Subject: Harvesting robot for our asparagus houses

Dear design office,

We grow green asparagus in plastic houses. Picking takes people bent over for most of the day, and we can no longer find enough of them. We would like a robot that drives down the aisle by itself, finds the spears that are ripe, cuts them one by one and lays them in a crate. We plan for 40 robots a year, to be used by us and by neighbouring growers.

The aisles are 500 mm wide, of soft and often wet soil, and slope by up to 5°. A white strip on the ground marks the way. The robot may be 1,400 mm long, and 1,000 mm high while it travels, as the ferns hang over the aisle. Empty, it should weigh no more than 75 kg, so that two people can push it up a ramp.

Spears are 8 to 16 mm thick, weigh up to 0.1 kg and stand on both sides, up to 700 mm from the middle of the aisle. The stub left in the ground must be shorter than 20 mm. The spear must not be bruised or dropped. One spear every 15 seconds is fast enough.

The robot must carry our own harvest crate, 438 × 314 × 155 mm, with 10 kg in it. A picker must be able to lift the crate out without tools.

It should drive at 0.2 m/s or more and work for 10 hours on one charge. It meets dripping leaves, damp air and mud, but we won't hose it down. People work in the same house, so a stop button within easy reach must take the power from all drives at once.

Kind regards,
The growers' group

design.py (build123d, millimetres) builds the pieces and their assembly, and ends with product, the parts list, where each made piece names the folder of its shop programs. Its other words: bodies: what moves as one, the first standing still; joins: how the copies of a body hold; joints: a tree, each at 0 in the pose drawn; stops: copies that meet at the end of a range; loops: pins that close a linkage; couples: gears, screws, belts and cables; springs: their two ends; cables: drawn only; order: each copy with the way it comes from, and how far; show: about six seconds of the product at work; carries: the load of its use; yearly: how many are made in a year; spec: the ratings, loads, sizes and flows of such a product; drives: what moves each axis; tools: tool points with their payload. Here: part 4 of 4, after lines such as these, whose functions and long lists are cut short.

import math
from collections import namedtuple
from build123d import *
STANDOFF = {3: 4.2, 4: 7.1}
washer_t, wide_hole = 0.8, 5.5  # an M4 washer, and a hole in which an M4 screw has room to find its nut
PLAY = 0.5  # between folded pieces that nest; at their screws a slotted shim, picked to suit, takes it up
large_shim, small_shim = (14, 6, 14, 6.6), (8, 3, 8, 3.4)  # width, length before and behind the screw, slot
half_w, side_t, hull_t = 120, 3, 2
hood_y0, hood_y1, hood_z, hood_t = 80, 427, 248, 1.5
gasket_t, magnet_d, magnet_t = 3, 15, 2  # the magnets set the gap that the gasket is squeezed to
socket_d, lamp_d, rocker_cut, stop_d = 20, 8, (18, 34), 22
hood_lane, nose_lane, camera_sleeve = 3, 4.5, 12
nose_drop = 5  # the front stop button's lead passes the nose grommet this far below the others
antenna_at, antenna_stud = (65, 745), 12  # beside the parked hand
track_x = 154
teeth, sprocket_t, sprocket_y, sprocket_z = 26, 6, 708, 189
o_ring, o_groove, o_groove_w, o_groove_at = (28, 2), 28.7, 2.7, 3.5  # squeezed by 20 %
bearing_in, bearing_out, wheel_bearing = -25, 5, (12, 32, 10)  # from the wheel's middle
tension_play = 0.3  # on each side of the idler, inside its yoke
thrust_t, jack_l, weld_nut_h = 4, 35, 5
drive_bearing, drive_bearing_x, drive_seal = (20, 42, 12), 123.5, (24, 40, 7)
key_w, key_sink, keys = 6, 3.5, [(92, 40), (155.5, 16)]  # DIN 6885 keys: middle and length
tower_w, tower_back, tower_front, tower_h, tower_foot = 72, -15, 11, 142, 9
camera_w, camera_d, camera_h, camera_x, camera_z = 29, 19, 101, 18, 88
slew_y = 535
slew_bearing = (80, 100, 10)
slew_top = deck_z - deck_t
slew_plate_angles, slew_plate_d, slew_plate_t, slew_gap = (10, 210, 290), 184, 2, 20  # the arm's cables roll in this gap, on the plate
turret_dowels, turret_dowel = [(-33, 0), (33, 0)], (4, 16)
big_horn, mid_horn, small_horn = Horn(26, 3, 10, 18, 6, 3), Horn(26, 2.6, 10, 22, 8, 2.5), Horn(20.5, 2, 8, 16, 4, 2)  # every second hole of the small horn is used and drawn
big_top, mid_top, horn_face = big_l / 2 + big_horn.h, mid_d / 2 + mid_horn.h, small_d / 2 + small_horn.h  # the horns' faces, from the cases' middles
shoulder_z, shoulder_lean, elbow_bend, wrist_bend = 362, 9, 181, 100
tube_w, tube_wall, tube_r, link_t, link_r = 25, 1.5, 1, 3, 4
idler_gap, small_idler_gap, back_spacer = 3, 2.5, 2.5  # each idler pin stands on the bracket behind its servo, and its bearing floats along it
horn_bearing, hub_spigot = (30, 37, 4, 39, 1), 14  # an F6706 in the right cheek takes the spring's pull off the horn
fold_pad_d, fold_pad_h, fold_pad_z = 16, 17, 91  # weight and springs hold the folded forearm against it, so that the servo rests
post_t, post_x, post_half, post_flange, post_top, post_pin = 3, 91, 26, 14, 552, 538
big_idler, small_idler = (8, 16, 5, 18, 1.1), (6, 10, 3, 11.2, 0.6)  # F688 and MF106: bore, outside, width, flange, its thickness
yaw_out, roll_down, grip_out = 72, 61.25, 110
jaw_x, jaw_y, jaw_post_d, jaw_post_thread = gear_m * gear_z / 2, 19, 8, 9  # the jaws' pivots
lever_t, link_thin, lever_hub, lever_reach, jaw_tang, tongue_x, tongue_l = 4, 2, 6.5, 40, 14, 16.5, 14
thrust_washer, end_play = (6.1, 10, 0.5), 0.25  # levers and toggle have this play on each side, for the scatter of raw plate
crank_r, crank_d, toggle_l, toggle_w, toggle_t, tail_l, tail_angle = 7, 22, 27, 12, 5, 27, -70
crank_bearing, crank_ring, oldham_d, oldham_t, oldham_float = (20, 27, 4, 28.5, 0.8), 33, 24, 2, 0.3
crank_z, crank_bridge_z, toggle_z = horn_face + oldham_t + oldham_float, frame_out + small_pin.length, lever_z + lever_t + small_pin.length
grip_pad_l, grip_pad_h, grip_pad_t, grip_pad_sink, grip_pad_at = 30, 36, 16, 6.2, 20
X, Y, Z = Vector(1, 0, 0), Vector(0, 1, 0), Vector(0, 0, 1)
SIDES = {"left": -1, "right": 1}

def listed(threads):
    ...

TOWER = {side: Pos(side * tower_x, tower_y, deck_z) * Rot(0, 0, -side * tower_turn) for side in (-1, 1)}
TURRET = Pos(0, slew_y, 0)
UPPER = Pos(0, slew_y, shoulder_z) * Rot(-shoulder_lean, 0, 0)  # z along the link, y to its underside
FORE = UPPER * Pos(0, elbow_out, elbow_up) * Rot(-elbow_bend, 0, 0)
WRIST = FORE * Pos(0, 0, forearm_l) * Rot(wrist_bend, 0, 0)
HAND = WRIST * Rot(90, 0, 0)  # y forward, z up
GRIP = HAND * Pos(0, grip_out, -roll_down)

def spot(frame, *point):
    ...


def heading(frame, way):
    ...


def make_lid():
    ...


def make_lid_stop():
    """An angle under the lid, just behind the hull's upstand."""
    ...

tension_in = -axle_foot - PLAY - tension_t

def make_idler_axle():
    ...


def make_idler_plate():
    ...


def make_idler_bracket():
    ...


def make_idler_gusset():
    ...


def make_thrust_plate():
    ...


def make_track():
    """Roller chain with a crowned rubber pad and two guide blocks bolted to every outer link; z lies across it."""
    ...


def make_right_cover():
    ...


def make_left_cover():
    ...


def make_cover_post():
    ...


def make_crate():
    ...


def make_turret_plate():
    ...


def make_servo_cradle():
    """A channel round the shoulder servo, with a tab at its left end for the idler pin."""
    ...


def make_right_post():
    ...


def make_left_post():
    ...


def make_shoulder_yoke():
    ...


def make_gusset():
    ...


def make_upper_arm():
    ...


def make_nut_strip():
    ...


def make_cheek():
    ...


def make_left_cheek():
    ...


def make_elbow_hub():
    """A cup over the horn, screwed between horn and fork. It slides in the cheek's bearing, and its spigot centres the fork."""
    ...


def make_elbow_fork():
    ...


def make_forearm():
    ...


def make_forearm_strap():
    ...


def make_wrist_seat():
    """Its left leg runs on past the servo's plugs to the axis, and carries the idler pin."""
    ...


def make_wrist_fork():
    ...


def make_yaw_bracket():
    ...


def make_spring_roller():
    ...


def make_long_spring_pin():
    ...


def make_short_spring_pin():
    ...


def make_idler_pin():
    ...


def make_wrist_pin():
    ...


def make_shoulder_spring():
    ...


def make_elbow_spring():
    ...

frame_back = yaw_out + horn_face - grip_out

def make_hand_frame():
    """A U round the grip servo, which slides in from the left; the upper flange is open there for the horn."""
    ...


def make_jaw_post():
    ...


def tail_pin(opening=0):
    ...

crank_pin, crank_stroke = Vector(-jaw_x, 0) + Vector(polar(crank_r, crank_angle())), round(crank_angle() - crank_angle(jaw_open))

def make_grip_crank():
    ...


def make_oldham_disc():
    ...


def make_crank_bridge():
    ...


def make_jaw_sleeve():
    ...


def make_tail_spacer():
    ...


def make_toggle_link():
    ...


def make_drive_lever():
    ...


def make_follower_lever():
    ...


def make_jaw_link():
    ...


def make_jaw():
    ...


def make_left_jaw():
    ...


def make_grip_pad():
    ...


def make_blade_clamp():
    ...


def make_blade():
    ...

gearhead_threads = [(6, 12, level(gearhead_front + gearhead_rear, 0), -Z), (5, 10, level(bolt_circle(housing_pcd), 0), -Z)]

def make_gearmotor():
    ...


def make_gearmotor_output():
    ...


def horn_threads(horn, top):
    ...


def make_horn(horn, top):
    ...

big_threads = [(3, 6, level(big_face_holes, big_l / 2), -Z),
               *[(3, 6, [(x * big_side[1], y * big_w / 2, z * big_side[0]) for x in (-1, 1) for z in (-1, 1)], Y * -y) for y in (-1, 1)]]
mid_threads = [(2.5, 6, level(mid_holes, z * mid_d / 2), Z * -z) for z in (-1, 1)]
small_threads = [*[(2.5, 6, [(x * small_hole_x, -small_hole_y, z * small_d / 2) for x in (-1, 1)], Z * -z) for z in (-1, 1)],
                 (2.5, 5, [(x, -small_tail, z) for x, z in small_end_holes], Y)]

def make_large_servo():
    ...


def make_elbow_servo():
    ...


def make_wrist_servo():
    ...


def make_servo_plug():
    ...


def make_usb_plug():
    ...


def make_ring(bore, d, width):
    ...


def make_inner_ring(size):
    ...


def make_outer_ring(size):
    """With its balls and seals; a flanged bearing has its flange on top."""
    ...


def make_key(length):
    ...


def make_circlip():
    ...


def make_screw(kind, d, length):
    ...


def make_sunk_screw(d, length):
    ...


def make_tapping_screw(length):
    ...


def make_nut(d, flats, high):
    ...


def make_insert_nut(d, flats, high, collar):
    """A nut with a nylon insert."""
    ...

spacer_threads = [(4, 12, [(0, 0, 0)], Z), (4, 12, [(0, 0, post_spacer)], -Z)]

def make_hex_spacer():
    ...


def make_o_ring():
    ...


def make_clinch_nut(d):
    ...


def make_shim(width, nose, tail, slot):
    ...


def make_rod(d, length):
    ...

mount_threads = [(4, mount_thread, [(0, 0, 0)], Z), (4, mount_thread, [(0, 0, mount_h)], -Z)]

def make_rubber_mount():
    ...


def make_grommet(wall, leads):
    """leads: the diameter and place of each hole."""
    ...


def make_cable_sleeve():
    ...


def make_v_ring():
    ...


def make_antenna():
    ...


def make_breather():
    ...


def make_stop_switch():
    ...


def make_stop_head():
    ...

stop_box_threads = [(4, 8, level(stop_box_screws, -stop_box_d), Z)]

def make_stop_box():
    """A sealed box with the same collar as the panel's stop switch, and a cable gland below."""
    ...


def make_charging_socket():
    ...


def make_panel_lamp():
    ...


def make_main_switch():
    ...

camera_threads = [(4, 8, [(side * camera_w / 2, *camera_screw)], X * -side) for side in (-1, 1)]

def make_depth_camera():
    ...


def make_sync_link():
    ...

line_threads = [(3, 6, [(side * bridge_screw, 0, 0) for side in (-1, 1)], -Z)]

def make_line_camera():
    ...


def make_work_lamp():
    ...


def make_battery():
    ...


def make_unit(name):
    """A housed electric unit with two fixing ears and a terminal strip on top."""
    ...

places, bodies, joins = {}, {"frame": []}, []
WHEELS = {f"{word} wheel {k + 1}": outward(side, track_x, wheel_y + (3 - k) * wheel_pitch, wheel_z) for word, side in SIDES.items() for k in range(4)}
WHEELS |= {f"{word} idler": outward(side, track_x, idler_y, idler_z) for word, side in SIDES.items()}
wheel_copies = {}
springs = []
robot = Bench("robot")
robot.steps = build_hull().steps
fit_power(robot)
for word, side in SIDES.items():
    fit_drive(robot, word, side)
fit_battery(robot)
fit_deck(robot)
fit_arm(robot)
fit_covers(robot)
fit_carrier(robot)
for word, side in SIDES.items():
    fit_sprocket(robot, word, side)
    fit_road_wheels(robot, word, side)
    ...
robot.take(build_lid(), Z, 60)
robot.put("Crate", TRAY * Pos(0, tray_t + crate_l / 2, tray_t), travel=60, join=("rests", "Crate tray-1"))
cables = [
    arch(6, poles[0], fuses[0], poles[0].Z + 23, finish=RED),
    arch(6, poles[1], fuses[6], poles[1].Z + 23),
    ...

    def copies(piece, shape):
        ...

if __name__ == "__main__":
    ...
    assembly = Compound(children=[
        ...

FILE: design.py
        *copies("Thrust plate", make_thrust_plate()),  # Thrust plate
        *copies("Idler axle", make_idler_axle()),  # Idler axle
        *copies("Idler bracket", make_idler_bracket()),  # Idler bracket
        *copies("Idler gusset", make_idler_gusset()),  # Idler gusset
        *copies("Idler plate", make_idler_plate()),  # Idler plate
        *copies("Cover post", make_cover_post()),  # Cover post
        *copies("Left cover", make_left_cover()),  # Left cover
        *copies("Right cover", make_right_cover()),  # Right cover
        *copies("Turret plate", make_turret_plate()),  # Turret plate
        *copies("Servo cradle", make_servo_cradle()),  # Servo cradle
        *copies("Shoulder yoke", make_shoulder_yoke()),  # Shoulder yoke
        *copies("Upper arm", make_upper_arm()),  # Upper arm
        *copies("Gusset", make_gusset()),  # Gusset
        *copies("Short spring pin", make_short_spring_pin()),  # Short spring pin
        *copies("Cheek", make_cheek()),  # Cheek
        *copies("Left cheek", make_left_cheek()),  # Left cheek
        *copies("Nut strip", make_nut_strip()),  # Nut strip
        *copies("Elbow hub", make_elbow_hub()),  # Elbow hub
        *copies("Long spring pin", make_long_spring_pin()),  # Long spring pin
        *copies("Spring roller", make_spring_roller()),  # Spring roller
        *copies("Forearm", make_forearm()),  # Forearm
        *copies("Forearm strap", make_forearm_strap()),  # Forearm strap
        *copies("Elbow fork", make_elbow_fork()),  # Elbow fork
        *copies("Wrist seat", make_wrist_seat()),  # Wrist seat
        *copies("Wrist fork", make_wrist_fork()),  # Wrist fork
        *copies("Yaw bracket", make_yaw_bracket()),  # Yaw bracket
        *copies("Hand frame", make_hand_frame()),  # Hand frame
        *copies("Jaw post", make_jaw_post()),  # Jaw post
        *copies("Grip crank", make_grip_crank()),  # Grip crank
        *copies("Oldham disc", make_oldham_disc()),  # Oldham disc
        *copies("Crank bridge", make_crank_bridge()),  # Crank bridge
        *copies("Jaw sleeve", make_jaw_sleeve()),  # Jaw sleeve
        *copies("Tail spacer", make_tail_spacer()),  # Tail spacer
        *copies("Toggle link", make_toggle_link()),  # Toggle link
        *copies("Follower lever", make_follower_lever()),  # Follower lever
        *copies("Jaw", make_jaw()),  # Jaw
        *copies("Left jaw", make_left_jaw()),  # Left jaw
        *copies("Grip pad", make_grip_pad()),  # Grip pad
        *copies("Drive lever", make_drive_lever()),  # Drive lever
        *copies("Jaw link", make_jaw_link()),  # Jaw link
        *copies("Blade clamp", make_blade_clamp()),  # Blade clamp
        *copies("Wrist pin", make_wrist_pin()),  # Wrist pin
        *copies("Idler pin", make_idler_pin()),  # Idler pin
        *copies("Left post", make_left_post()),  # Left post
        *copies("Right post", make_right_post()),  # Right post
        *copies("Shoulder spring", make_shoulder_spring()),  # Shoulder spring
        *copies("Elbow spring", make_elbow_spring()),  # Elbow spring
        *copies("Lid", make_lid()),  # Lid
        *copies("Lid stop", make_lid_stop()),  # Lid stop
        *copies("Nose grommet", make_grommet(hull_t, [(4, 0, 0), (4, 0, nose_drop), (3, -nose_lane, 0), (3, nose_lane, 0)])),  # Nose grommet
        *copies("Hood grommet", make_grommet(hood_t, [(5, 0, -hood_lane), (5, 0, hood_lane)])),  # Hood grommet
        *copies("Breather", make_breather()),  # Breather
        *copies("Stop switch", make_stop_switch()),  # Stop switch
        *copies("Stop head", make_stop_head()),  # Stop head
        *copies("Stop box", make_stop_box()),  # Stop box
        *copies("Stop box head", make_stop_head()),  # Stop box head
        *copies("Charging socket", make_charging_socket()),  # Charging socket
        *copies("Stop nut", make_nut(stop_d, 27, 5)),  # Stop nut
        *copies("Socket nut", make_nut(socket_d, 24, 4)),  # Socket nut
        *copies("Lamp nut", make_nut(lamp_d, 11, 2.5)),  # Lamp nut
        *copies("Panel lamp", make_panel_lamp()),  # Panel lamp
        *copies("Main switch", make_main_switch()),  # Main switch
        *copies("Fuse block", make_unit("Fuse block")),  # Fuse block
        *copies("Charge diode", make_unit("Charge diode")),  # Charge diode
        *copies("Contactor", make_unit("Contactor")),  # Contactor
        *copies("Computer converter", make_unit("Computer converter")),  # Computer converter
        *copies("Servo converter", make_unit("Servo converter")),  # Servo converter
        *copies("Track driver", make_unit("Track driver")),  # Track driver
        *copies("Gearmotor", make_gearmotor()),  # Gearmotor
        *copies("Gearmotor output", make_gearmotor_output()),  # Gearmotor output
        *copies("Drive bearing inner ring", make_inner_ring(drive_bearing)),  # Drive bearing inner ring
        *copies("Drive bearing outer ring", make_outer_ring(drive_bearing)),  # Drive bearing outer ring
        *copies("Shaft seal", make_ring(*drive_seal)),  # Shaft seal
        *copies("Circlip", make_circlip()),  # Circlip
        *copies("Long key", make_key(keys[0][1])),  # Long key
        *copies("Short key", make_key(keys[1][1])),  # Short key
        *copies("Battery", make_battery()),  # Battery
        *copies("Clinch stud M4x6", make_rod(4, 6)),  # Clinch stud M4x6
        *copies("Clinch stud M4x12", make_rod(4, 12)),  # Clinch stud M4x12
        *copies("Clinch stud M4x30", make_rod(4, 30)),  # Clinch stud M4x30
        *copies("Clinch stud M4x35", make_rod(4, 35)),  # Clinch stud M4x35
        *copies("Dowel 4x16", make_rod(*turret_dowel)),  # Dowel 4x16
        *copies("Insert nut M4", make_insert_nut(4, 7, 3.2, 1.8)),  # Insert nut M4
        *copies("Weld nut M6", make_nut(6, 11, weld_nut_h)),  # Weld nut M6
        *copies("Hex spacer", make_hex_spacer()),  # Hex spacer
        *copies("O-ring", make_o_ring()),  # O-ring
        *copies("Rubber mount", make_rubber_mount()),  # Rubber mount
        *copies("Computer", make_unit("Computer")),  # Computer
        *copies("Modem", make_unit("Modem")),  # Modem
        *copies("Antenna", make_antenna()),  # Antenna
        *copies("Antenna nut", make_nut(antenna_stud, 17, 3)),  # Antenna nut
        *copies("USB plug", make_usb_plug()),  # USB plug
        *copies("Servo plug", make_servo_plug()),  # Servo plug
        *copies("Slew bearing inner ring", make_inner_ring(slew_bearing)),  # Slew bearing inner ring
        *copies("Slew bearing outer ring", make_outer_ring(slew_bearing)),  # Slew bearing outer ring
        *copies("Large servo", make_large_servo()),  # Large servo
        *copies("Large horn", make_horn(big_horn, big_top)),  # Large horn
        *copies("Grommet", make_grommet(tube_wall, [(14, 0, 0)])),  # Grommet
        *copies("Cable sleeve", make_cable_sleeve()),  # Cable sleeve
        *copies("V-ring", make_v_ring()),  # V-ring
        *copies("Round spacer", make_ring(4.3, 10, slew_gap)),  # Round spacer
        *copies("Short spacer", make_ring(2.7, 5, back_spacer)),  # Short spacer
        *copies("Shim", make_shim(*large_shim)),  # Shim
        *copies("Small shim", make_shim(*small_shim)),  # Small shim
        *copies("Fold pad", make_rod(fold_pad_d, fold_pad_h)),  # Fold pad
        *copies("Thrust washer", make_ring(*thrust_washer)),  # Thrust washer
        *copies("Magnet", make_rod(magnet_d, magnet_t)),  # Magnet
        *copies("Depth camera", make_depth_camera()),  # Depth camera
        *copies("Sync link", make_sync_link()),  # Sync link
        *copies("Work lamp", make_work_lamp()),  # Work lamp
        *copies("Line camera", make_line_camera()),  # Line camera

        *copies("Idler shim", make_ring(12, 18, tension_in - tension_play + bearing_in)),  # Idler shim
        *copies("End washer", make_ring(8.4, 24, 2)),  # End washer
        *copies("Wheel bearing inner ring", make_inner_ring(wheel_bearing)),  # Wheel bearing inner ring
        *copies("Wheel bearing outer ring", make_outer_ring(wheel_bearing)),  # Wheel bearing outer ring
        *copies("Lock nut M6", make_nut(6, 10, 5.2)),  # Lock nut M6
        *copies("Track", make_track()),  # Track
        *copies("Cover screw", make_sunk_screw(4, 12)),  # Cover screw
        *copies("Idler bearing inner ring", make_inner_ring(big_idler)),  # Idler bearing inner ring
        *copies("Idler bearing outer ring", make_outer_ring(big_idler)),  # Idler bearing outer ring
        *copies("Elbow servo", make_elbow_servo()),  # Elbow servo
        *copies("Elbow horn", make_horn(mid_horn, mid_top)),  # Elbow horn
        *copies("Wrist servo", make_wrist_servo()),  # Wrist servo
        *copies("Wrist horn", make_horn(small_horn, horn_face)),  # Wrist horn
        *copies("Wrist bearing inner ring", make_inner_ring(small_idler)),  # Wrist bearing inner ring
        *copies("Wrist bearing outer ring", make_outer_ring(small_idler)),  # Wrist bearing outer ring
        *copies("Horn bearing inner ring", make_inner_ring(horn_bearing)),  # Horn bearing inner ring
        *copies("Horn bearing outer ring", make_outer_ring(horn_bearing)),  # Horn bearing outer ring
        *copies("Crank bearing inner ring", make_inner_ring(crank_bearing)),  # Crank bearing inner ring
        *copies("Crank bearing outer ring", make_outer_ring(crank_bearing)),  # Crank bearing outer ring
        *copies("Blade", make_blade()),  # Blade
        *copies("Crate", make_crate()),  # Crate
        *copies("Button screw M2.5x6", make_screw("Button screw", 2.5, 6)),  # Button screw M2.5x6
        *copies("Button screw M2.5x8", make_screw("Button screw", 2.5, 8)),  # Button screw M2.5x8
        *copies("Button screw M2.5x10", make_screw("Button screw", 2.5, 10)),  # Button screw M2.5x10
        *copies("Button screw M2.5x12", make_screw("Button screw", 2.5, 12)),  # Button screw M2.5x12
        *copies("Button screw M3x6", make_screw("Button screw", 3, 6)),  # Button screw M3x6
        *copies("Button screw M3x8", make_screw("Button screw", 3, 8)),  # Button screw M3x8
        *copies("Button screw M3x12", make_screw("Button screw", 3, 12)),  # Button screw M3x12
        *copies("Button screw M3x16", make_screw("Button screw", 3, 16)),  # Button screw M3x16
        *copies("Button screw M4x6", make_screw("Button screw", 4, 6)),  # Button screw M4x6
        *copies("Button screw M4x8", make_screw("Button screw", 4, 8)),  # Button screw M4x8
        *copies("Button screw M4x10", make_screw("Button screw", 4, 10)),  # Button screw M4x10
        *copies("Button screw M4x14", make_screw("Button screw", 4, 14)),  # Button screw M4x14
        *copies("Button screw M4x16", make_screw("Button screw", 4, 16)),  # Button screw M4x16
        *copies("Button screw M4x25", make_screw("Button screw", 4, 25)),  # Button screw M4x25
        *copies("Button screw M4x30", make_screw("Button screw", 4, 30)),  # Button screw M4x30
        *copies("Button screw M5x8", make_screw("Button screw", 5, 8)),  # Button screw M5x8
        *copies("Button screw M5x10", make_screw("Button screw", 5, 10)),  # Button screw M5x10
        *copies("Button screw M5x16", make_screw("Button screw", 5, 16)),  # Button screw M5x16
        *copies("Button screw M6x12", make_screw("Button screw", 6, 12)),  # Button screw M6x12
        *copies("Button screw M6x16", make_screw("Button screw", 6, 16)),  # Button screw M6x16
        *copies("Button screw M8x16", make_screw("Button screw", 8, 16)),  # Button screw M8x16
        *copies("Cap screw M2x4", make_screw("Cap screw", 2, 4)),  # Cap screw M2x4
        *copies("Cap screw M2x5", make_screw("Cap screw", 2, 5)),  # Cap screw M2x5
        *copies("Cap screw M3x10", make_screw("Cap screw", 3, 10)),  # Cap screw M3x10
        *copies("Cap screw M4x8", make_screw("Cap screw", 4, 8)),  # Cap screw M4x8
        *copies("Cap screw M4x16", make_screw("Cap screw", 4, 16)),  # Cap screw M4x16
        *copies("Cap screw M4x35", make_screw("Cap screw", 4, 35)),  # Cap screw M4x35
        *copies("Cap screw M5x8", make_screw("Cap screw", 5, 8)),  # Cap screw M5x8
        *copies("Cap screw M5x12", make_screw("Cap screw", 5, 12)),  # Cap screw M5x12
        *copies("Cap screw M5x16", make_screw("Cap screw", 5, 16)),  # Cap screw M5x16
        *copies("Cap screw M6x12", make_screw("Cap screw", 6, 12)),  # Cap screw M6x12
        *copies("Cap screw M6x35", make_screw("Cap screw", 6, jack_l)),  # Cap screw M6x35
        *copies("Sunk screw M2.5x6", make_sunk_screw(2.5, 6)),  # Sunk screw M2.5x6
        *copies("Sunk screw M3x8", make_sunk_screw(3, 8)),  # Sunk screw M3x8
        *copies("Clinch nut M3", make_clinch_nut(3)),  # Clinch nut M3
        *copies("Clinch nut M4", make_clinch_nut(4)),  # Clinch nut M4
        *copies("Clinch nut M5", make_clinch_nut(5)),  # Clinch nut M5
        *copies("Clinch nut M6", make_clinch_nut(6)),  # Clinch nut M6
        *copies("Standoff M3x10", make_ring(3, STANDOFF[3], 10)),  # Standoff M3x10
        *copies("Standoff M4x10", make_ring(4, STANDOFF[4], 10)),  # Standoff M4x10
        *copies("Tapping screw 2.9x9.5", make_tapping_screw(9.5)),  # Tapping screw 2.9x9.5
        *copies("Tapping screw 2.9x13", make_tapping_screw(13)),  # Tapping screw 2.9x13
        *copies("Washer M2.5", make_ring(2.7, 6, PLAY)),  # Washer M2.5
        *copies("Washer M4", make_ring(4.3, 9, washer_t)),  # Washer M4
        *copies("Washer M5", make_ring(5.3, 10, 1)),  # Washer M5
        *copies("Washer M6", make_ring(6.4, 12, 1.6)),  # Washer M6
        *copies("Washer M8", make_ring(8.4, 16, 1.6)),  # Washer M8
    ])

STEEL, SHEET, ALLOY, BAR, STAINLESS, NYLON = "mild steel S235", "steel DC01", "aluminium 5052-H32", "aluminium 6061-T6", "stainless steel 303", "PA12"
WHITE = "#f5f6fa paint"
MADE = {
    (STEEL, WHITE): ["Hull", "Side plate", "Lap strip", "Bulkhead", "Deck", "Left rail", "Right rail", "Wheel carrier", "Idler plate", "Idler bracket", "Idler gusset", "Carrier arm", "Camera bridge", "Left shelf", "Right shelf", "Left post", "Right post"],
    (STEEL, "zinc steel"): ["Joint strip", "Power tray", "Battery strap", "Clamp ring", "Nut strip"],
    (SHEET, WHITE): ["Hood", "Lid", "Lid stop", "Nose cover"],
    ("steel C45", "zinc steel"): ["Sprocket", "Sprocket hub", "Drive lever", "Follower lever", "Jaw link", "Grip crank"],
    ("stainless steel 304", "stainless steel"): ["Tension yoke", "Thrust plate", "Torque plate", "Blade clamp", "Shoulder spring", "Elbow spring"],
    (STAINLESS, "stainless steel"): ["Stub axle", "Idler axle", "Drive shaft", "Idler pin", "Wrist pin", "Jaw sleeve", "Tail spacer", "Elbow hub", "Long spring pin", "Short spring pin"],
    (ALLOY, WHITE): ["Left cover", "Right cover", "Crate tray", "Turret plate", "Shoulder yoke", "Gusset", "Cheek", "Left cheek", "Elbow fork", "Forearm strap", "Wrist seat"],
    (ALLOY, "aluminium"): ["Electronics shelf", "Slew plate", "Wrist fork", "Yaw bracket", "Hand frame", "Crank bridge"],
    (STEEL, "black paint"): ["Servo cradle"],
    ("aluminium 6063-T6", WHITE): ["Upper arm", "Forearm", "Cover post"],
    (BAR, "aluminium"): ["Bearing housing", "Bearing spacer", "Idler sleeve", "Slew housing", "Slew hub", "Jaw post"],
    ("acetal (POM)", "#26272b plastic"): ["Wheel", "Wheel cap", "Toggle link", "Oldham disc"],
    ("acetal (POM)", "#f5f6f8 plastic"): ["Spring roller"],
    (NYLON, "#f5f6f8 plastic"): ["Left tower", "Right tower", "Jaw", "Left jaw"],
    ("foam", "black rubber"): ["Lid gasket", "Hood gasket", "Deck gasket", "Strap pad", "Grip pad"],  # soft closed-cell foam, about 8 kPa at a third of its thickness; the grip pads are food-grade silicone sponge, 20 kPa at a quarter
    ("FR4", "green plastic"): ["Control board"],
}


def bought(name, finish, material, grams, threads=()):
    return {"bought": name, "finish": finish, "material": material, "grams": grams, **({"threads": listed(threads)} if threads else {})}


def barrel_thread(male, d, z0, z1, pitch=1):
    return {"threads": [{"male": male, "d": d, "pitch": pitch, "from": [0, 0, z0], "to": [0, 0, z1]}]}


GEARMOTOR = "brushless gear motor 24 V 100 W, 75:1, hollow shaft 20, spigot 46, with Hall encoder and spring-applied brake"
LARGE = "bus servo actuator DYNAMIXEL PH42-020, 42 x 42 x 84, 24 V 20 W, 304:1 cycloidal, 5.1 N m rated, absolute encoder"
MIDDLE = "bus servo DYNAMIXEL XH540-V270, 58.5 x 33.5 x 44, 24 V, 273:1, 9.2 N m stall, absolute encoder"
SMALL = "bus servo DYNAMIXEL XH430-V350, 46.5 x 28.5 x 34, 24 V, 353:1, 3.3 N m stall, absolute encoder"
STOP = "emergency stop switch 22 mm, 40 mm mushroom head, 2 NC contacts, 24 V 3 A"
STATION = "sealed emergency stop box 68 x 68 x 53, 40 mm mushroom head, 2 NC contacts, 24 V 3 A, with cable gland and two M4 inserts in its back"
BLACK, ALU, ST = "black plastic", "aluminium", "steel"
BOUGHT = {
    "Gearmotor": bought(GEARMOTOR, "dark grey paint", ALU, 2750, gearhead_threads),
    "Gearmotor output": bought(GEARMOTOR, ST, ST, 250),
    "Large servo": bought(LARGE, "black paint", ALU, 320, big_threads),
    "Large horn": bought(LARGE, ALU, ALU, 20, horn_threads(big_horn, big_top)),
    "Elbow servo": bought(MIDDLE, "black paint", ALU, 150, mid_threads),
    "Elbow horn": bought(MIDDLE, ALU, ALU, 12, horn_threads(mid_horn, mid_top)),
    "Wrist servo": bought(SMALL, "black paint", ALU, 77, small_threads),
    "Wrist horn": bought(SMALL, ALU, ALU, 5, horn_threads(small_horn, horn_face)),
    "Track": bought("roller chain ANSI 40 with K1 attachments, 122 links closed by a connecting link, with 61 rubber track pads and 122 nylon guide blocks", "#3a322e rubber", "rubber", 3200),
    "Crate": bought("perforated harvest crate 438 x 314 x 155", "#35aee6 plastic", "PP", 950),
    "Battery": bought("LiFePO4 battery pack 25.6 V 30 Ah, with 50 A BMS protection and thermistor", "#2b3a55 plastic", "ABS", 8000),
    "Fuse block": bought("blade fuse block 32 V, 40 A main fuse, branch fuses of 30, 10 and 5 A, and a return bus", BLACK, "PA6", 110),
    "Charge diode": bought("ideal-diode module 60 V 15 A, blocking", BLACK, "PA6", 35),
    "Contactor": bought("DC contactor 40 A, coil 24 V 2 W", BLACK, "PA6", 140),
    "Computer converter": bought("DC-DC converter 24 V to 12 V, 5 A", ALU, ALU, 270),
    "Servo converter": bought("DC-DC stabiliser 20-30 V to 24 V, 12 A", ALU, ALU, 290),
    "Track driver": bought("brushless motor driver 24 V 10 A, brake output, wired enable input, RS-485", "dark grey paint", ALU, 260),
    "Computer": bought("fanless vision computer 12 V 15 W with heat sink and eight USB ports", "dark grey paint", ALU, 800),
    "Modem": bought("LTE modem with SMA socket, USB 5 V 2 W", BLACK, "ABS", 70),
    "Antenna": bought("sealed LTE puck antenna 54 x 14, stud M12, with coax and SMA plug", "#f5f6f8 plastic", "ASA", 45) | barrel_thread(True, antenna_stud, 0, -10),
    "Antenna nut": bought("panel nut M12 x 1", "chrome", "brass", 3) | barrel_thread(False, antenna_stud, 0, 3),
    "USB plug": bought("moulded USB type A plug, on its lead", BLACK, "PVC", 6),
    "Servo plug": bought("keyed 4-pole servo plug 10 x 4, 3 A, on its lead", BLACK, "PA6", 0.5),
    "Depth camera": bought("infrared depth camera 101 x 29 x 19, USB 5 V 2 W", "#0d1d5c plastic", "PC", 75, camera_threads),
    "Sync link": bought("camera sync link plug with side latches", "#8c1018 plastic", "PA6", 2),
    "Line camera": bought("line-following camera, USB 5 V 1 W", BLACK, "ABS", 30, line_threads),
    "Work lamp": bought("LED work lamp 24 V 2 W", "light grey paint", ALU, 25, line_threads),
    "Stop switch": bought(STOP, BLACK, "PA6", 25) | barrel_thread(True, stop_d, 0, -14),
    "Stop head": bought(STOP, "#e01818 plastic", "PA6", 12),
    "Stop box": bought(STATION, "#f2c200 plastic", "PC", 130, stop_box_threads),
    "Stop box head": bought(STATION, "#e01818 plastic", "PA6", 12),
    "Stop nut": bought("panel nut M22 x 1", BLACK, "PA6", 3) | barrel_thread(False, stop_d, 0, 5),
    "Charging socket": bought("charging socket M20, 2 poles, 30 V 10 A", "chrome", "brass", 30) | barrel_thread(True, socket_d, 0, -12),
    "Socket nut": bought("panel nut M20 x 1", "chrome", "brass", 6) | barrel_thread(False, socket_d, 0, 4),
    "Panel lamp": bought("LED panel indicator 8 mm, 24 V 10 mA", "#18c878 plastic", "PC", 2) | barrel_thread(True, lamp_d, 0, -10, 0.75),
    "Lamp nut": bought("panel nut M8 x 0.75", "chrome", "brass", 1) | barrel_thread(False, lamp_d, 0, 2.5, 0.75),
    "Main switch": bought("snap-in rocker switch 18 x 34, 30 V DC 25 A", BLACK, "PA6", 18),
    "Grommet": bought("split grommet 14 x 18 for 1.5 sheet", "black rubber", "rubber EPDM", 2),
    "Hood grommet": bought("split grommet 18 for 1.5 sheet, gripping two leads of 5", "black rubber", "rubber EPDM", 2),
    "Nose grommet": bought("split grommet 18 for 2 sheet, gripping leads of 4, 4, 3 and 3", "black rubber", "rubber EPDM", 2),
    "Breather": bought("snap-in breather and drain plug 12, slotted, with labyrinth", BLACK, "PA6", 2),
    "V-ring": bought("V-ring seal VA-85, for shafts of 83 to 88", "black rubber", "rubber NBR", 12),
    "Round spacer": bought("round spacer 4.3 x 10 x 20", ALU, ALU, 3.5),
    "Short spacer": bought("round spacer 2.7 x 5 x 2.5", ALU, ALU, 0.1),
    "Shim": bought("slotted shim 14 x 20 for M6, 0.5 or to suit", "stainless steel", "stainless steel 304", 0.9),
    "Small shim": bought("slotted shim 8 x 11 for M3, 0.5 or to suit", "stainless steel", "stainless steel 304", 0.3),
    "Fold pad": bought("self-adhesive rubber buffer 16 x 17", "light grey rubber", "rubber EPDM", 4),
    "Thrust washer": bought("polymer thrust washer 6 x 10 x 0.5", "light grey plastic", "acetal (POM)", 0.04),
    "Cable sleeve": bought("split push-in cable seal 16 x 43 with barbed ribs, gripping leads of 8, 5 and 5", "black rubber", "rubber EPDM", 6),
    "Rubber mount": bought("anti-vibration mount 15 x 15, M4 female both ends", "black rubber", "rubber NR", 7, mount_threads),
    "Shaft seal": bought("radial shaft lip seal 24 x 40 x 7", "black rubber", "rubber NBR", 5),
    "Circlip": bought("circlip DIN 471 20 x 1.2", "blackened steel", "spring steel", 1.3),
    "Long key": bought("parallel key DIN 6885 A 6 x 6 x 40", ST, "steel C45", 11),
    "Short key": bought("parallel key DIN 6885 A 6 x 6 x 16", ST, "steel C45", 4),
    "Idler shim": bought("shim ring DIN 988 12 x 18 x 1.7", ST, ST, 2),
    "End washer": bought("washer DIN 9021 8.4 x 24 x 2", ST, "stainless steel 304", 6),
    "Blade": bought("hardened and ground knife blade 25 x 30 x 0.6", "stainless steel", "stainless steel 420", 3.3),
    "Hex spacer": bought("hexagon spacer M4 x 60, 7 across flats, tapped at both ends", "zinc steel", "free-cutting steel 11SMnPb30", 18, spacer_threads),
    "Weld nut M6": bought("hexagon weld nut DIN 929 M6", WHITE, STEEL, 3, [(6, weld_nut_h, [(0, 0, 0)], Z)]),
    "Cover screw": {"bought": "ISO10642 M4x12", "finish": WHITE},
    "O-ring": {"bought": f"ORING {o_ring[0]}x{o_ring[1]}"},
    "Lock nut M6": {"bought": "ISO4032 M6"},
    "Magnet": {"bought": f"MAGNET {magnet_d}x{magnet_t}"},
}
for ring, share in (("inner ring", 0.3), ("outer ring", 0.7)):
    BOUGHT[f"Wheel bearing {ring}"] = {"bought": "BEARING 6201"}
    BOUGHT[f"Drive bearing {ring}"] = {"bought": "BEARING 6004"}
    BOUGHT[f"Slew bearing {ring}"] = bought("thin-section four-point ball bearing 80 x 100 x 10, sealed", ST, "bearing steel 100Cr6", 150 * share)
    BOUGHT[f"Idler bearing {ring}"] = bought("flanged ball bearing F688-2RS, 8 x 16 x 5, sealed", ST, "bearing steel 100Cr6", 4 * share)
    BOUGHT[f"Horn bearing {ring}"] = bought("flanged thin-section ball bearing F6706, 30 x 37 x 4, sealed", ST, "bearing steel 100Cr6", 9 * share)
    BOUGHT[f"Crank bearing {ring}"] = bought("flanged thin-section ball bearing F6704, 20 x 27 x 4, sealed", ST, "bearing steel 100Cr6", 6 * share)
    BOUGHT[f"Wrist bearing {ring}"] = bought("flanged ball bearing MF106-2RS, 6 x 10 x 3, sealed", ST, "bearing steel 100Cr6", 0.8 * share)
STANDARDS = {"Cap screw": "ISO4762", "Button screw": "ISO7380", "Sunk screw": "ISO10642", "Dowel": "ISO2338", "Tapping screw": "TAPPING", "Washer": "ISO7089", "Insert nut": "ISO10511", "Clinch nut": "CLINCH", "Clinch stud": "STUD", "Standoff": "STANDOFF"}
for name in places:
    kind, _, size = name.rpartition(" ")
    if kind in STANDARDS:
        BOUGHT[name] = {"bought": f"{STANDARDS[kind]} {size}", **({"finish": "stainless steel"} if "screw" in kind or kind == "Washer" else {})}


def hinge(name, on, moves, frame, axis, span=None, **after):
    return {"name": name, "type": "hinge", "on": on, "moves": moves, "at": list(frame.position), "axis": list(heading(frame, axis)), **({"range": span} if span else {}), **({"after": after} if after else {})}


def drive(joint, case, output, rated, peak, speed, brake=False):
    return {"joint": joint, "by": [case, output], "rated": rated, "peak": peak, "speed": speed, "brake": brake}


product = {
    "name": "Tracked asparagus harvesting robot",
    "yearly": 40,
    "pieces": {name: {"folder": name.lower().replace(" ", "_"), "material": material, "finish": finish} for (material, finish), names in MADE.items() for name in names} | BOUGHT,
    "bodies": bodies,
    # Welds are TIG fillets. Metal screws go in with thread locker, and the open corners of hood, lid and nose cover are filled with seam sealant
    "joins": joins,
    # "after" is no lock: the controller unfolds the arm before it slews or bends the wrist, and leans it fully only over a bed
    "joints": [
        *[hinge(f"{word} track", "frame", f"{word} sprocket", Pos(side * track_x, sprocket_y, sprocket_z), -X) for word, side in SIDES.items()],
        *[hinge(name, "frame", name, Pos(place.position), -X) for name, place in WHEELS.items()],
        hinge("slew", "frame", "turret", TURRET * Pos(0, 0, slew_top), Z, [-120, 120], elbow=60),
        hinge("shoulder", "turret", "upper arm", UPPER, -X, [-15 - shoulder_lean, 80 - shoulder_lean], elbow=120, slew=-70),
        hinge("elbow", "upper arm", "forearm", FORE, X, [0, elbow_bend - 20], shoulder=-20),
        hinge("wrist pitch", "forearm", "wrist", WRIST, X, [-105 - wrist_bend, 105 - wrist_bend], elbow=90),
        hinge("wrist yaw", "wrist", "wrist yaw", HAND * Pos(0, yaw_out, -horn_face), Z, [-90, 90]),
        hinge("hand roll", "wrist yaw", "hand", GRIP * Pos(0, frame_back, 0), Y, [-90, 90]),
        hinge("grip", "hand", "crank", GRIP * Pos(-jaw_x, 0, horn_face), -Z, [0, crank_stroke]),
        hinge("toggle", "crank", "toggle", GRIP * Pos(crank_pin + Z * (toggle_z + end_play + toggle_t / 2)), Z),
        hinge("right jaw", "hand", "right jaw", GRIP * Pos(jaw_x, jaw_y, 0), Z),
        hinge("left jaw", "hand", "left jaw", GRIP * Pos(-jaw_x, jaw_y, 0), Z),
    ],
    "stops": [{"joint": "elbow", "at": 0, "between": ["Forearm-1", "Fold pad-1"]}],
    "loops": [{"between": ["toggle", "right jaw"], "at": list(spot(GRIP, tail_pin() + Z * (toggle_z + end_play + toggle_t / 2))), "axis": list(heading(GRIP, Z))}],
    "couples": [
        {"follows": "left jaw", "drive": "right jaw", "ratio": -1, "between": ["Follower lever-1", "Drive lever-1"]},
        *[{"follows": name, "drive": f"{word} track", "between": [wheel_copies[name], f"Sprocket-{k}"], "belt": f"Track-{k}"} for k, word in enumerate(SIDES, 1) for name in WHEELS if name.startswith(word)],
    ],
    # The elbow and wrist servos are sold by their stall torque; rated is a fifth of it, their makers' limit for steady work. The large servo's peak is twice its rating
    # Through the toggle, 0.66 N m shuts the jaws with 30 N or more on a spear; the 48 N that cut one of 16 ask 1.0 N m for a moment. The shut toggle holds the spear without power
    # The arm has no holding brakes: the rocker parks it under power, and after the stop button its springs and shorted motors let it down slowly
    "drives": [
        *[drive(f"{word} track", f"Gearmotor-{k}", f"Gearmotor output-{k}", 19, 28, 240, True) for k, word in enumerate(SIDES, 1)],
        drive("slew", "Large servo-1", "Large horn-1", 5.1, 10, 90),
        drive("shoulder", "Large servo-2", "Large horn-2", 5.1, 10, 90),
        drive("elbow", "Elbow servo-1", "Elbow horn-1", 1.84, 9.2, 90),
        *[drive(joint, f"Wrist servo-{k}", f"Wrist horn-{k}", 0.66, 3.3, 180) for k, joint in enumerate(("wrist pitch", "wrist yaw", "hand roll", "grip"), 1)],
    ],
    "tools": [{"on": "Grip pad-1", "at": list(spot(GRIP, 0, lever_reach + grip_pad_at, 0)), "payload_kg": 0.1}],
    "springs": springs,
    "cables": cables,
    "order": robot.steps,
    "carries": [{"on": ["Crate-1"], "newtons": 100}],
    "show": [
        {"move": {"left track": 360, "right track": 360, "shoulder": -20}, "seconds": 1},
        {"move": {"elbow": 62, "wrist pitch": -60}, "seconds": 0.8},
        {"move": {"slew": -70, "shoulder": 10, "grip": crank_stroke}, "seconds": 0.9},
        {"move": {"shoulder": 40, "elbow": 66, "wrist pitch": -26, "wrist yaw": -20}, "seconds": 0.9},
        {"move": {"grip": 0}, "seconds": 0.5},
        {"move": {"shoulder": 0, "wrist pitch": -62, "wrist yaw": 0}, "seconds": 0.8},
        {"move": {"slew": 0, "hand roll": 85}, "seconds": 0.8},
        {"move": {"elbow": 42, "wrist pitch": -44}, "seconds": 0.5},
        {"move": {"grip": crank_stroke}, "seconds": 0.4},
    ],
    "spec": {
        "size": [390, 1320, None],
        "grams": 65000,
        "volts": 25.6,
        "watts": 75,
        "run_hours": 10,
        "loads": [  # the chain's pull on an idler at the motor's peak, and knocks
            {"on": "Idler axle-1", "newtons": 850, "way": [0, 1, 0], "at": list(WHEELS["left idler"].position)},
            {"on": "Left post-1", "newtons": 100, "way": [1, 0, 0], "at": [-post_x, slew_y, post_top]},
            {"on": "Left tower-1", "newtons": 100, "way": list(heading(TOWER[-1], -Y)), "at": list(spot(TOWER[-1], camera_x, tower_front, tower_h))},
        ],
    },
}
